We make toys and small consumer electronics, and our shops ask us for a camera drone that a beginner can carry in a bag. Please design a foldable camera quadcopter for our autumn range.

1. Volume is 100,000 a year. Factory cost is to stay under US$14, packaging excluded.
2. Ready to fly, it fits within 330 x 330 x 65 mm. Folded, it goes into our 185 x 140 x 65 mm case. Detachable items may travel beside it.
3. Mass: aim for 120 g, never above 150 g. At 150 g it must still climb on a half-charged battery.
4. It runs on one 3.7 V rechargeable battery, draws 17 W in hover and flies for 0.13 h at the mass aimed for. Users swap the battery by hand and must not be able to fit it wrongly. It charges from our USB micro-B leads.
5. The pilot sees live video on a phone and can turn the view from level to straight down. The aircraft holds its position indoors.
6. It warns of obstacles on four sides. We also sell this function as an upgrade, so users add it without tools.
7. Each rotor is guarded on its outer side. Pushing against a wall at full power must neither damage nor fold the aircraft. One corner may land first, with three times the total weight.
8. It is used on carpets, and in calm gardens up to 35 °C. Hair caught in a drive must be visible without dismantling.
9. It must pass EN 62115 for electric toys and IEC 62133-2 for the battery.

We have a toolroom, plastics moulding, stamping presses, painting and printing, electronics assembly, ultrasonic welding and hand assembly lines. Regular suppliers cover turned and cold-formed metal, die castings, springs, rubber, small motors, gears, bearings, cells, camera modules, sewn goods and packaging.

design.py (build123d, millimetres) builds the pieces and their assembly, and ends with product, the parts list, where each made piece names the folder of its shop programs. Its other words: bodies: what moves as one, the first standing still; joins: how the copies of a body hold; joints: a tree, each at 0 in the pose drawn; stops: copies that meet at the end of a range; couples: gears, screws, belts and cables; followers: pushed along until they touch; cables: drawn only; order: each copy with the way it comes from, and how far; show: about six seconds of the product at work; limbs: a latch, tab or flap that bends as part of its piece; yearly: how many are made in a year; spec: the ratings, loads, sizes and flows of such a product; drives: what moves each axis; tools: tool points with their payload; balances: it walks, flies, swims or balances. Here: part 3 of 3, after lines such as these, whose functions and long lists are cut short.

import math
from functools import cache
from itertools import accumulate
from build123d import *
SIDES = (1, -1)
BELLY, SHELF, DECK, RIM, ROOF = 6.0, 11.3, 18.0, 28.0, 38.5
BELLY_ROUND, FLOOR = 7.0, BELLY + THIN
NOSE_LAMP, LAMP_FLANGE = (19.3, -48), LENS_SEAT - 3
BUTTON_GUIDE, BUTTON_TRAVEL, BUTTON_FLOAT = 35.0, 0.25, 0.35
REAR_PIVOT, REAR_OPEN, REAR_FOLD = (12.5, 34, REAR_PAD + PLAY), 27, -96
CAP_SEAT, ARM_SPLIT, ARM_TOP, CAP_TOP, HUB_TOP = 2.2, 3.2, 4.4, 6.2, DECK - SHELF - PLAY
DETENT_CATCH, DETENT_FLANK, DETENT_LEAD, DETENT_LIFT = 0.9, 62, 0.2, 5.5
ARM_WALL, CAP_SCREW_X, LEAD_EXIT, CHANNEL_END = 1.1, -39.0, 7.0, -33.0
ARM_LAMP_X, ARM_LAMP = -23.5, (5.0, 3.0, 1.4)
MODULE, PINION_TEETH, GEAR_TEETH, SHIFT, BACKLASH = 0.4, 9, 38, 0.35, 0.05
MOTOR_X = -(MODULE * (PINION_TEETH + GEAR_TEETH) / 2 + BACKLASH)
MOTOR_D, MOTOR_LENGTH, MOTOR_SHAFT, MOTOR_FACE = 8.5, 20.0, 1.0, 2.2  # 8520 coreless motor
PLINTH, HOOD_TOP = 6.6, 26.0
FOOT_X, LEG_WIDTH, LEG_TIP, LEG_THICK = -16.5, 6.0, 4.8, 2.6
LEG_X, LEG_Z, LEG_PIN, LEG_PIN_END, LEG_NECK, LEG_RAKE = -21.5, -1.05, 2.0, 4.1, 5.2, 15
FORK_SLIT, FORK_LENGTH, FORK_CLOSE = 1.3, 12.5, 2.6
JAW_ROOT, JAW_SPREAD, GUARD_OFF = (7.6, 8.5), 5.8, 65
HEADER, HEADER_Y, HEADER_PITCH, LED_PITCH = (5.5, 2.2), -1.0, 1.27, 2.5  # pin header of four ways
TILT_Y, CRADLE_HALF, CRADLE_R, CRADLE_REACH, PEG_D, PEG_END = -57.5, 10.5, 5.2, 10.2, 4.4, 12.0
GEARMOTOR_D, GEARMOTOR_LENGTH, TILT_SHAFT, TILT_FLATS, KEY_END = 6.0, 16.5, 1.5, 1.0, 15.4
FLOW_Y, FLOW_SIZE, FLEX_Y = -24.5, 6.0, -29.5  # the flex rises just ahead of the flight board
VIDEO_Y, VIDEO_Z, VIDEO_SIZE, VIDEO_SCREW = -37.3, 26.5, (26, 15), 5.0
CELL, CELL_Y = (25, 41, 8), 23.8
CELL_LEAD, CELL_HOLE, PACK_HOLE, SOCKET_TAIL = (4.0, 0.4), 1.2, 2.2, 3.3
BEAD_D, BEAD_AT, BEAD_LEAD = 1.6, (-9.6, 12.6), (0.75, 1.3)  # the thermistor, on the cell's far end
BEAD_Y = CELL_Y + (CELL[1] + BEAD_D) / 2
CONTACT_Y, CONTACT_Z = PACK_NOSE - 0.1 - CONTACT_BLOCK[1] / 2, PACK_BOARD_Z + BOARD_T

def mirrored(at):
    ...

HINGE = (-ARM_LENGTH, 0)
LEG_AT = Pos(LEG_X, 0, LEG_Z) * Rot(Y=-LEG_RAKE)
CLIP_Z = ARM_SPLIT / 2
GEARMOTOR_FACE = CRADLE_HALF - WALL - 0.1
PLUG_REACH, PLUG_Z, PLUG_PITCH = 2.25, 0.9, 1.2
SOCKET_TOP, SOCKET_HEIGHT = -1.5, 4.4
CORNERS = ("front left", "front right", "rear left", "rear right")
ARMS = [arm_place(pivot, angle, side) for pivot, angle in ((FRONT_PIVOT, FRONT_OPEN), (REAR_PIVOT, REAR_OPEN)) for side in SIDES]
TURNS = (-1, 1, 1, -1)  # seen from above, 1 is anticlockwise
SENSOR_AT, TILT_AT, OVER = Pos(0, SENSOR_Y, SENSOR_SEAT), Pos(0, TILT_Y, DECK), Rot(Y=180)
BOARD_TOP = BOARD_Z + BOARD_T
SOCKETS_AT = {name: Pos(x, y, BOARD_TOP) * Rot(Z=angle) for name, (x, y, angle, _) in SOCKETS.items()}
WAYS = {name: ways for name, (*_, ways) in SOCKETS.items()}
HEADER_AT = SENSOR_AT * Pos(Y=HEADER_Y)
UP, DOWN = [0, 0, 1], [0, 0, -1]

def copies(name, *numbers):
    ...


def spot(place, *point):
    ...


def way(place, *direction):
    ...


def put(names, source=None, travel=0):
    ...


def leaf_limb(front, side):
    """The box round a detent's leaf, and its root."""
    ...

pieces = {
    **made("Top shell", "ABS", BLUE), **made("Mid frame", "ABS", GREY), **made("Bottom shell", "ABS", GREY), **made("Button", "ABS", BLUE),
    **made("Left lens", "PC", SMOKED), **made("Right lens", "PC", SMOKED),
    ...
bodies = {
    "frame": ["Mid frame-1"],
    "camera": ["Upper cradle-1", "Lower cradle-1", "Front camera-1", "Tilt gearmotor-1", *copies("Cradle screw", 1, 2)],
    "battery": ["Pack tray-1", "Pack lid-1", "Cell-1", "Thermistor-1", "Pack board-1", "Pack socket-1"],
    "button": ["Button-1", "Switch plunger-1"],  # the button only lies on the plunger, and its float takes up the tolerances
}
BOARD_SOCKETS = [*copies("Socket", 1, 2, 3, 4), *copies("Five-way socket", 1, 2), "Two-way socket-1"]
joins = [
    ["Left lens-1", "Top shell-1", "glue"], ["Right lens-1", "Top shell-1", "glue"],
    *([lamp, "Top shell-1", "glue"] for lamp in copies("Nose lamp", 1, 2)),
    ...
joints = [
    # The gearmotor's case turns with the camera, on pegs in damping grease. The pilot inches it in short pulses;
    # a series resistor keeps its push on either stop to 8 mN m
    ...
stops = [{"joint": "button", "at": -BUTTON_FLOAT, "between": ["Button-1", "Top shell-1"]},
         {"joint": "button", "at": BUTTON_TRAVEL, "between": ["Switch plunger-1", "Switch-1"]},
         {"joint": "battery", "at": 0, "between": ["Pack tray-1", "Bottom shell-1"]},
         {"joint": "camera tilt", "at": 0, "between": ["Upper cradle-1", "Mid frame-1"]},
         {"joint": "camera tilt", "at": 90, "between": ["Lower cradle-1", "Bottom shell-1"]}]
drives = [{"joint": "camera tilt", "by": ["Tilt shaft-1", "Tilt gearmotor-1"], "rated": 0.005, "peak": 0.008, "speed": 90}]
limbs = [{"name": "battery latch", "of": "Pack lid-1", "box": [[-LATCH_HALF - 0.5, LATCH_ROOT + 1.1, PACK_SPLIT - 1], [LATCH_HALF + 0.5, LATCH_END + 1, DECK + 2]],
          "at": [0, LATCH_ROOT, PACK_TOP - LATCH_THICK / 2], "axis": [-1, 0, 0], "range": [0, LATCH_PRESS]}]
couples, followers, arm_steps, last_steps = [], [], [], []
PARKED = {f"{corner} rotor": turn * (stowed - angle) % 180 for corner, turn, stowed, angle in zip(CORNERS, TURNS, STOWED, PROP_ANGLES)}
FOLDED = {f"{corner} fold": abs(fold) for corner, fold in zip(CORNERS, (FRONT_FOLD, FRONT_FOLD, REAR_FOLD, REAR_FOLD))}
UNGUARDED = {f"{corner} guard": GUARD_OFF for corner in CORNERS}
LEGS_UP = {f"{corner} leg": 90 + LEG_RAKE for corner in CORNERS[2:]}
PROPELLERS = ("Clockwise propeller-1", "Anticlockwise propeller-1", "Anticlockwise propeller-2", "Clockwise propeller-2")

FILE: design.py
for k, (corner, place, turn, propeller) in enumerate(zip(CORNERS, ARMS, TURNS, PROPELLERS)):
    n, front = k + 1, k < 2
    own = lambda name: f"{name}-{n}"
    cap, cover = (f"{'Front' if front else 'Rear'} {name}-{k % 2 + 1}" for name in ("arm cap", "gear cover"))
    hood_screws, cover_screws = copies("Hood screw", 2 * n - 1, 2 * n), copies("Cover screw", 2 * n - 1, 2 * n)
    lower_bush, upper_bush = copies("Bush", n, n + 4)
    seat, fold = "Bottom shell-1" if front else "Mid frame-1", FOLDED[f"{corner} fold"]
    bodies |= {
        f"{corner} arm": [own("Arm"), cap, cover, own("Cap screw"), own("Motor hood"), own("Motor"), own("Arm lamp"), lower_bush, upper_bush, *hood_screws, *cover_screws],
        f"{corner} rotor": [own("Rotor shaft"), own("Gear"), own("Adapter"), propeller, own("Propeller screw")],
        f"{corner} motor": [own("Motor shaft"), own("Pinion")],
        f"{corner} guard": [own("Guard")],
    }
    joins += [*([part, own("Arm"), "press"] for part in (lower_bush, upper_bush, own("Motor"))), [own("Arm lamp"), own("Arm"), "glue"],
              [own("Pinion"), own("Motor shaft"), "press"], [own("Gear"), own("Rotor shaft"), "press"], [own("Adapter"), own("Rotor shaft"), "press"]]
    first = {f"{other} fold": abs(REAR_FOLD) for other in CORNERS[2:]} if front else {}
    joints += [
        {"name": f"{corner} fold", "type": "hinge", "on": "frame", "moves": f"{corner} arm", "at": spot(place, *HINGE, ARM_SPLIT), "axis": [0, 0, -turn],
         "range": [0, fold], "after": PARKED | UNGUARDED | LEGS_UP | first, "holds_by": [seat, own("Arm")]},
        {"name": f"{corner} rotor", "type": "hinge", "on": f"{corner} arm", "moves": f"{corner} rotor", "at": spot(place, 0, 0, PLINTH), "axis": [0, 0, turn]},
        {"name": f"{corner} motor", "type": "hinge", "on": f"{corner} arm", "moves": f"{corner} motor", "at": spot(place, MOTOR_X, 0, MOTOR_FACE), "axis": [0, 0, turn]},
        {"name": f"{corner} guard", "type": "slide", "on": f"{corner} arm", "moves": f"{corner} guard", "at": spot(place, 0, 0, CLIP_Z), "axis": way(place, 1, 0, 0),
         "range": [0, GUARD_OFF], "comes_out": True, "after": {f"{corner} jaw {j}": JAW_SPREAD for j in (1, 2)}, "holds_by": [own("Guard"), own("Arm")]},
    ]
    stops += [{"joint": f"{corner} fold", "at": angle, "between": [own("Arm"), seat]} for angle in (0, fold)]
    stops.append({"joint": f"{corner} guard", "at": 0, "between": [own("Guard"), own("Arm")]})
    limbs += [{"name": f"{corner} jaw {j}", "of": own("Guard"), "box": [[-5, min(side * 7, side * 13), -1], [JAW_ROOT[0], max(side * 7, side * 13), ARM_TOP]],
               "at": spot(place, JAW_ROOT[0], side * JAW_ROOT[1], CLIP_Z), "axis": [0, 0, -side], "range": [0, JAW_SPREAD]} for j, side in zip((1, 2), SIDES)]
    limbs.append({"name": f"{corner} detent", "of": seat, **leaf_limb(front, SIDES[k % 2]), "axis": [0, 0, turn], "range": [0, DETENT_LIFT]})
    followers.append({"joint": f"{corner} detent", "between": [f"{corner} detent", own("Arm")], "toward": -1})
    if not front:
        leg = f"Rear leg-{k - 1}"
        bodies[f"{corner} leg"] = [leg]
        for j, side in zip((1, 2), SIDES):
            limbs.append({"name": f"{corner} prong {j}", "of": leg, "box": [[-3, min(0, side * 5), FORK_SLIT - FORK_LENGTH], [3, max(0, side * 5), 3]],
                          "at": spot(place * LEG_AT, 0, side * (LEG_WIDTH + FORK_SLIT) / 4, -FORK_LENGTH), "axis": way(place * LEG_AT, side, 0, 0), "range": [0, FORK_CLOSE]})
            followers.append({"joint": f"{corner} prong {j}", "between": [f"{corner} prong {j}", cover], "toward": -1})
        joints.append({"name": f"{corner} leg", "type": "hinge", "on": f"{corner} arm", "moves": f"{corner} leg", "at": spot(place, LEG_X, 0, LEG_Z), "axis": way(place, 0, 1, 0),
                       "range": [0, LEGS_UP[f"{corner} leg"]], "holds_by": [leg, cover], "lifted": True})
        raised = {"at": joints[-1]["at"], "axis": joints[-1]["axis"], "angle": LEGS_UP[f"{corner} leg"]}
        arm_steps.append({"group": f"{corner} cover", "steps": [put(cover), put(leg, UP, 6) | {"turn": raised}]})
        stops += [{"joint": f"{corner} leg", "at": 0, "between": [f"{corner} prong 1", cover]}, {"joint": f"{corner} leg", "at": LEGS_UP[f"{corner} leg"], "between": [leg, own("Arm")]}]
    couples.append({"follows": f"{corner} motor", "drive": f"{corner} rotor", "ratio": -GEAR_TEETH / PINION_TEETH, "between": [own("Pinion"), own("Gear")]})
    drives.append({"joint": f"{corner} rotor", "by": [own("Motor"), own("Motor shaft")], "rated": 0.0035, "peak": 0.0052, "speed": 7800 * 6})
    arm_steps += [
        {"group": f"{corner} motor", "steps": [put([own("Motor"), own("Motor shaft")]), put(own("Pinion"), DOWN, 5)]},
        {"group": f"{corner} shaft", "steps": [put(own("Rotor shaft")), put(own("Gear"), UP, 30)]},
        {"group": f"{corner} arm", "steps": [
            put(own("Arm")), put(lower_bush, DOWN, 8), put(upper_bush, UP, 5), put(f"@{corner} motor", UP, 25), put(f"@{corner} shaft", DOWN, 30),
            put(own("Adapter"), UP, 10), put(own("Arm lamp"), DOWN, 6), put(own("Motor hood"), UP, 28), put(hood_screws, UP, 25),
            put(cover if front else f"@{corner} cover", DOWN, 8), put(cover_screws, DOWN, 8), put(cap, UP, 6), put(own("Cap screw"), DOWN, 8)]},
    ]
    # Flats turn the propeller; its screw only keeps it on, and is locked by the thread that it forms
    last_steps += [put(propeller, UP, 8), put(own("Propeller screw"), UP, 8), put(own("Guard"), way(place, 1, 0, 0), 20)]

order = [
    *arm_steps,
    {"group": "flight board", "steps": [put("Flight board-1"), put(BOARD_SOCKETS, UP, 4), put(["Switch-1", "Switch plunger-1"], UP, 4), put("Battery contacts-1", DOWN, 5)]},
    {"group": "top shell", "steps": [put("Top shell-1"), put(["Left lens-1", "Right lens-1"], UP, 10), put(copies("Nose lamp", 1, 2), DOWN, 10),
                                     put("Sensor socket-1", DOWN, 12), put("Button-1", DOWN, 15)]},
    {"group": "camera", "steps": [put("Lower cradle-1"), put(["Tilt gearmotor-1", "Tilt shaft-1"], UP, 8), put("Front camera-1", UP, 10),
                                  put("Upper cradle-1", UP, 8), put(copies("Cradle screw", 1, 2), DOWN, 10), put("Tilt lever-1", [1, 0, 0], 5)]},
    {"group": "bottom shell", "steps": [put("Bottom shell-1"), put("Downward camera-1", UP, 15), put("@camera", UP, 15), put(copies("Friction ring", 1, 2), UP, 10),
                                        put(["@front left arm"], UP, 10), put(["@front right arm"], UP, 10)]},
    {"group": "pack board", "steps": [put("Pack board-1"), put("Pack socket-1", UP, 5)]},
    {"group": "battery", "steps": [put("Pack tray-1"), put("Cell-1", UP, 12), put("@pack board", UP, 10), put("Thermistor-1", UP, 8), put("Pack lid-1", UP, 6)]},
    {"group": "sensor board", "steps": [put("Sensor board-1"), put("Sensor header-1", DOWN, 5), put(["Receiver-1", *copies("Emitter", 1, 2, 3, 4)], UP, 6)]},
    {"group": "sensor", "steps": [put("Sensor base-1"), put("@sensor board", UP, 12), put("Sensor lid-1", UP, 10), put(copies("Sensor screw", 1, 2), DOWN, 12)]},
    # Leads and flexes come up through the bare mid frame; every socket faces up, and is mated from above once its board is in
    put("@bottom shell"), put("Mid frame-1", UP, 15), put([*copies("Body screw", 1, 2), *copies("Tail screw", 1, 2)], DOWN, 18),
    put("@flight board", UP, 20), put(copies("Board screw", 1, 2), UP, 10), put([*copies("Plug", 1, 2), "Two-way plug-1"], UP, 8),
    put("Video module-1", UP, 6), put(copies("Board screw", 3, 4), UP, 8), put("Five-way plug-1", UP, 8),
    put(copies("Friction ring", 3, 4), UP, 10), put("@rear left arm", UP, 10), put("@rear right arm", UP, 10), put(copies("Plug", 3, 4), UP, 8),
    # The roof's plug goes in while the top shell is held beside the body, on the slack of its leads
    put("Five-way plug-2", UP, 8), put("@top shell", UP, 15), put(copies("Body screw", 3, 4, 5), DOWN, 30),
    put("@battery", [0, 1, 0], 75), put("@sensor", UP, 8), *last_steps,
]


def cable(d, colour, *runs):
    """A lead through runs (body, place, points)."""
    return {"d": d, "finish": f"{colour} rubber", "through": [[body, spot(place, *point)] for body, place, points in runs for point in points]}


def plug_end(socket, pole):
    """The last stretch of a lead, into one of its plug's ways."""
    lane = ((WAYS[socket] + 1) / 2 - pole) * PLUG_PITCH
    return "frame", SOCKETS_AT[socket], [(lane, PLUG_REACH + 2.5, PLUG_Z), (lane, PLUG_REACH, PLUG_Z)]

def arm_cables(k):
    """Two motor leads and two lamp leads: along the beam, round the hub, out behind it, and in a slack loop to the plug."""
    corner, side, back = CORNERS[k], SIDES[k % 2], MOTOR_FACE + MOTOR_LENGTH
    # Red and blue mark a motor that turns clockwise as seen from its shaft: on its head, and through one mesh, it turns its rotor clockwise
    hinge, colours = HINGE[0], ("red", "blue") if TURNS[k] < 0 else ("white", "black")
    loop = ([(9.3, -37.5, 21.5), (10.5, -41.5, 24), (14.5, -42, 24.8), (15, -37, 24.8)] if k < 2 else
            [(6.3, 34, 31.5), (6.6, 37.8, 32.3), (5.9, 39.8, 32.5), (4.1, 40.6, 32.5),
             (2.2, 39.8, 32.4), (1.4, 37.8, 32.2), (1.4, 34, 31.3), (2, 26, 28.5), (3.6, 18.5, 24.2)])
    arch = [(-12.7 + 2.3 * math.cos(math.pi * step / 6), 0.5, back + 2.3 * math.sin(math.pi * step / 6)) for step in range(7)]
    motor = [*arch, (-15, 0.5, back - 1.5), (-15, 0.5, 12), (-15, 0.5, 5.6), (-15, 0.5, 4), (-15.8, 0.7, 2.3), (-18.2, 1.5, 1.7), (-21, 2, 1.9),
             (-25, 2.1, 2.1), (-29.5, 1.9, 2.5), (-32.5, 2.5, 2.7), (-35.2, 3.7, 2.9), (CAP_SCREW_X, 4.1, 3), (-50, 4.6, 2.9),
             (hinge + 2, 6, 2.8), (hinge - 3, 5.7, 2.8), (hinge - 6.1, 3, 2.9), (hinge - 7.3, 0.9, 4.4), (hinge - 7.4, 0.5, CAP_TOP + 0.6)]
    lamp = [(ARM_LAMP_X - ARM_LAMP[0] / 2, 0.8, 2.9), (-28.5, 1, 2.4), (-31.5, 1.9, 1.8), (-35, 4, 1.7), (CAP_SCREW_X, 4.9, 1.7), (-50, 5.7, 1.7),
            (hinge + 2, 6.9, 1.8), (hinge - 2.5, 6.5, 2), (hinge - 5.2, 3.5, 2.8), (hinge - 6.2, 1, 4.4), (hinge - 6.3, 0.5, CAP_TOP + 0.6)]
    leads = zip((0.7, 0.7, 0.5, 0.5), (*colours, "yellow", "black"), (motor, motor, lamp, lamp), SIDES * 2)
    return [cable(d, colour, (f"{corner} arm", ARMS[k], [(x, flank * y, z) for x, y, z in points]),
                  ("frame", HERE, [(side * x + 0.48 * (pole - 2.5) * (1 if k < 2 else -1), y, z + 0.35 * flank) for x, y, z in loop]), plug_end(corner, pole))
            for pole, (d, colour, points, flank) in enumerate(leads, 1)]


def lamp_end(side, pole):
    """The first stretch of a lead, from a nose lamp's pin."""
    x, y, z = side * NOSE_LAMP[0] + pole * LED_PITCH / 2, NOSE_LAMP[1], LAMP_FLANGE - 5
    return [(x, y + 2.2 * (1 - math.cos(turn)), z - 2.2 * math.sin(turn)) for turn in (0, math.pi / 6, math.pi / 3, math.pi / 2)]


# Supply rails:
#   VSW, VBAT behind the high-side switch Q6: 0.3 A; it is off while the aircraft sleeps, and so is the gauge on it
#   3V0, from the flight board's regulator: 40 mA for the controller, inertial sensor, barometer and receiver; all four sleep on 0.02 mA
#   AMP_SUPPLY, 3V0 behind the high-side switch Q7: 1 mA for the shunts' amplifiers; it is off while the aircraft sleeps
# Rotor motors: VBAT, low-side MOSFETs Q1 to Q4 on shunts, sockets J2 to J5, two 0.7 leads (AWG 28) in each arm. Amplifiers U7 to U10 give 1 V an A;
#   by them the controller holds each motor to 2.5 A and the four together to 9.2 A, for the battery contacts' sake, and cuts one that stays at its own limit for 0.2 s; unchecked, a blocked motor would draw 7 A
# Arm lamps: VBAT, low-side switch Q5, the same sockets, two 0.5 leads in each arm
# Tilt gearmotor, 0.1 A at most: VBAT, H-bridge U6, which sleeps between moves, 27 ohm in series, socket J7
# Video module, 0.25 A: VSW and a serial line, socket J6; it feeds both cameras by their flexes
# Obstacle sensor, 30 mA: VSW and a serial line, socket J8, then the socket in the roof; a divider on its board suits the line to the controller's 3 V
# Nose lamps, 20 mA: VSW, resistor R14, socket J8; the left one hangs on the right one
# Power button SW1: an input of the controller, which cuts the motors and Q5 to Q7; there are no brakes, encoders or fans
HERE = Location()
cables = [
    *(lead for k in range(4) for lead in arm_cables(k)),
    *(cable(0.5, colour, ("camera", TILT_AT, [(GEARMOTOR_FACE - GEARMOTOR_LENGTH, 0.6, z), (-PEG_END, 0.5, z)]),
            ("frame", HERE, [(-14.3, TILT_Y + 0.6, DECK + 1.4), (-15, TILT_Y + 3, 22.5 + z), (-12, -47, 24.5 + z), (-6, -38, 24 + z)]), plug_end("tilt", pole))
      for colour, z, pole in (("red", 0.4, 2), ("black", -0.4, 1))),
    *(cable(0.5, colour, ("frame", HERE, [*lamp_end(-1, sign), (-19.4 + 0.4 * sign, -38, 22), (-18.6 + 0.4 * sign, -28, 25.5), (-15, -22.5 + 0.4 * sign, 28),
                                          (-9.5, -21 + 0.4 * sign, 27.5), (-5.6, -18.6 + sign, 26), (-5.9, -15.4 + sign, 24.4)]), plug_end("roof", pole))
      for colour, sign, pole in (("yellow", -1, 1), ("black", 1, 4))),
    *(cable(0.5, colour, ("frame", HERE, [*lamp_end(-1, sign), (-18.6 + sign, -43.4, 21.4), (-17.3, -42.6 + 0.4 * sign, 25),
                                          *((x, -42.3 + 0.4 * sign, z) for x, z in ((-14.5, 28.5), (0, 31.5), (14.5, 28.5))),
                                          (17.3, -42.6 + 0.4 * sign, 25), (18.6 + sign, -43.4, 21.4), *lamp_end(1, sign)[::-1]]))
      for colour, sign in (("yellow", -1), ("black", 1))),
    cable(0.3, "#b8742a", ("camera", TILT_AT, [(-4, -3.6, 0), (-6.8, -3.5, 0), (-8, -2.4, 0), (-8.8, -0.9, 0), (-10, -0.6, 0), (-PEG_END, -0.6, 0)]),
          ("frame", HERE, [(-14, TILT_Y - 0.6, DECK + 1.5), (-14.3, TILT_Y, 25), (-11.5, -52, 27.8), (-8, VIDEO_Y - 9.5, 27.8), (-8, VIDEO_Y - 7, 27.8)])),
    cable(0.3, "#b8742a", ("frame", HERE, [(0, FLOW_Y - 2, FLOOR + 3.4), (0, FLOW_Y - 3, 12.5), (0, FLEX_Y + 0.3, 16), (0, FLEX_Y, 19), (0, FLEX_Y, BOARD_TOP),
                                           (-0.5, -28.6, 25.6), (-2.8, -27.4, 27.4), (-5.3, -28, 27.8), (-6, VIDEO_Y + 8, 27.8), (-6, VIDEO_Y + 7, 27.8)])),
    *(cable(0.5, colour, ("frame", HERE, [(1.8 + PLUG_PITCH * pole, VIDEO_Y + 1, VIDEO_Z), (1.2 + PLUG_PITCH * pole, VIDEO_Y + 2, 24.3)]), plug_end("video", pole))
      for pole, colour in enumerate(("white", "yellow", "black", "red"), 2)),
    *(cable(0.5, colour, ("frame", HEADER_AT, [(lane, 0, SOCKET_TOP - SOCKET_HEIGHT), (lane + 0.7, 0.5, -8.5)]),
            ("frame", HERE, [(5.5 + 0.4 * lane, -17.5, 27.2), (9 - 0.4 * lane, -12, 28), (6, -7.5 - 0.4 * lane, 28.5), (0, -8 - 0.4 * lane, 28), (-4.5, -12 - 0.6 * lane, 25.5)]),
            plug_end("roof", pole))
      for colour, pole, lane in (("white", 3, HEADER_PITCH / 2), ("black", 4, -HEADER_PITCH / 2), ("red", 5, -1.5 * HEADER_PITCH))),
    *(cable(0.9, colour, ("battery", HERE, [(x, CELL_Y - CELL[1] / 2, 14), (x, y + 0.8, 13.2), (x, y, CONTACT_Z)])) for colour, (x, y) in zip(("red", "black"), mirrored(CELL_LEAD))),
    *(cable(0.3, "black", ("battery", HERE, [(BEAD_AT[0] - 0.7, BEAD_Y, BEAD_AT[1] + 0.3 * side), (-12.3, BEAD_Y, 13.4 + 0.3 * side),
                                             *((-12.65, y, 14.1 + 0.2 * side) for y in (BEAD_Y - 0.6, BEAD_Y - 1.5)),
                                             *((0.2 * side - 12.25, y, 15.5 + 0.22 * side) for y in (BEAD_Y - 4, BEAD_Y - 7, CELL_Y, 6, 3.3)),
                                             (-10.5, 2.4, 15.4 + 0.2 * side), (-4, 2.4, 15.2 + 0.2 * side), (x - 0.3, y + 0.3, 13.5), (x, y, CONTACT_Z)]))
      for side, (x, y) in zip(SIDES, mirrored(BEAD_LEAD))),
]

product = {
    "name": "Folding camera quadcopter",
    "yearly": 100000,
    "pieces": pieces, "bodies": bodies, "joins": joins, "joints": joints, "stops": stops, "couples": couples, "drives": drives, "order": order, "cables": cables,
    "limbs": limbs, "followers": followers,
    "tools": [{"on": "Front camera-1", "at": [0, TILT_Y - CRADLE_REACH, DECK], "payload_kg": 0}],
    "balances": True,
    "show": [{"move": {"button": BUTTON_TRAVEL}, "seconds": 0.15}, {"move": {"button": 0}, "light": True, "seconds": 0.15},
             {"move": {**{rotor: 1800 for rotor in PARKED}, "camera tilt": 90}, "seconds": 1.7},
             {"move": {**{rotor: 3600 + angle for rotor, angle in PARKED.items()}, "camera tilt": 0}, "seconds": 1.7},
             {"move": {limb["name"]: JAW_SPREAD for limb in limbs if "jaw" in limb["name"]}, "seconds": 0.1}, {"move": UNGUARDED | LEGS_UP, "seconds": 0.6},
             {"move": dict(list(FOLDED.items())[2:]), "seconds": 0.8}, {"move": dict(list(FOLDED.items())[:2]), "seconds": 0.8}],
    "spec": {"grams": 120, "volts": 3.7, "watts": 17, "run_hours": 0.13},
}
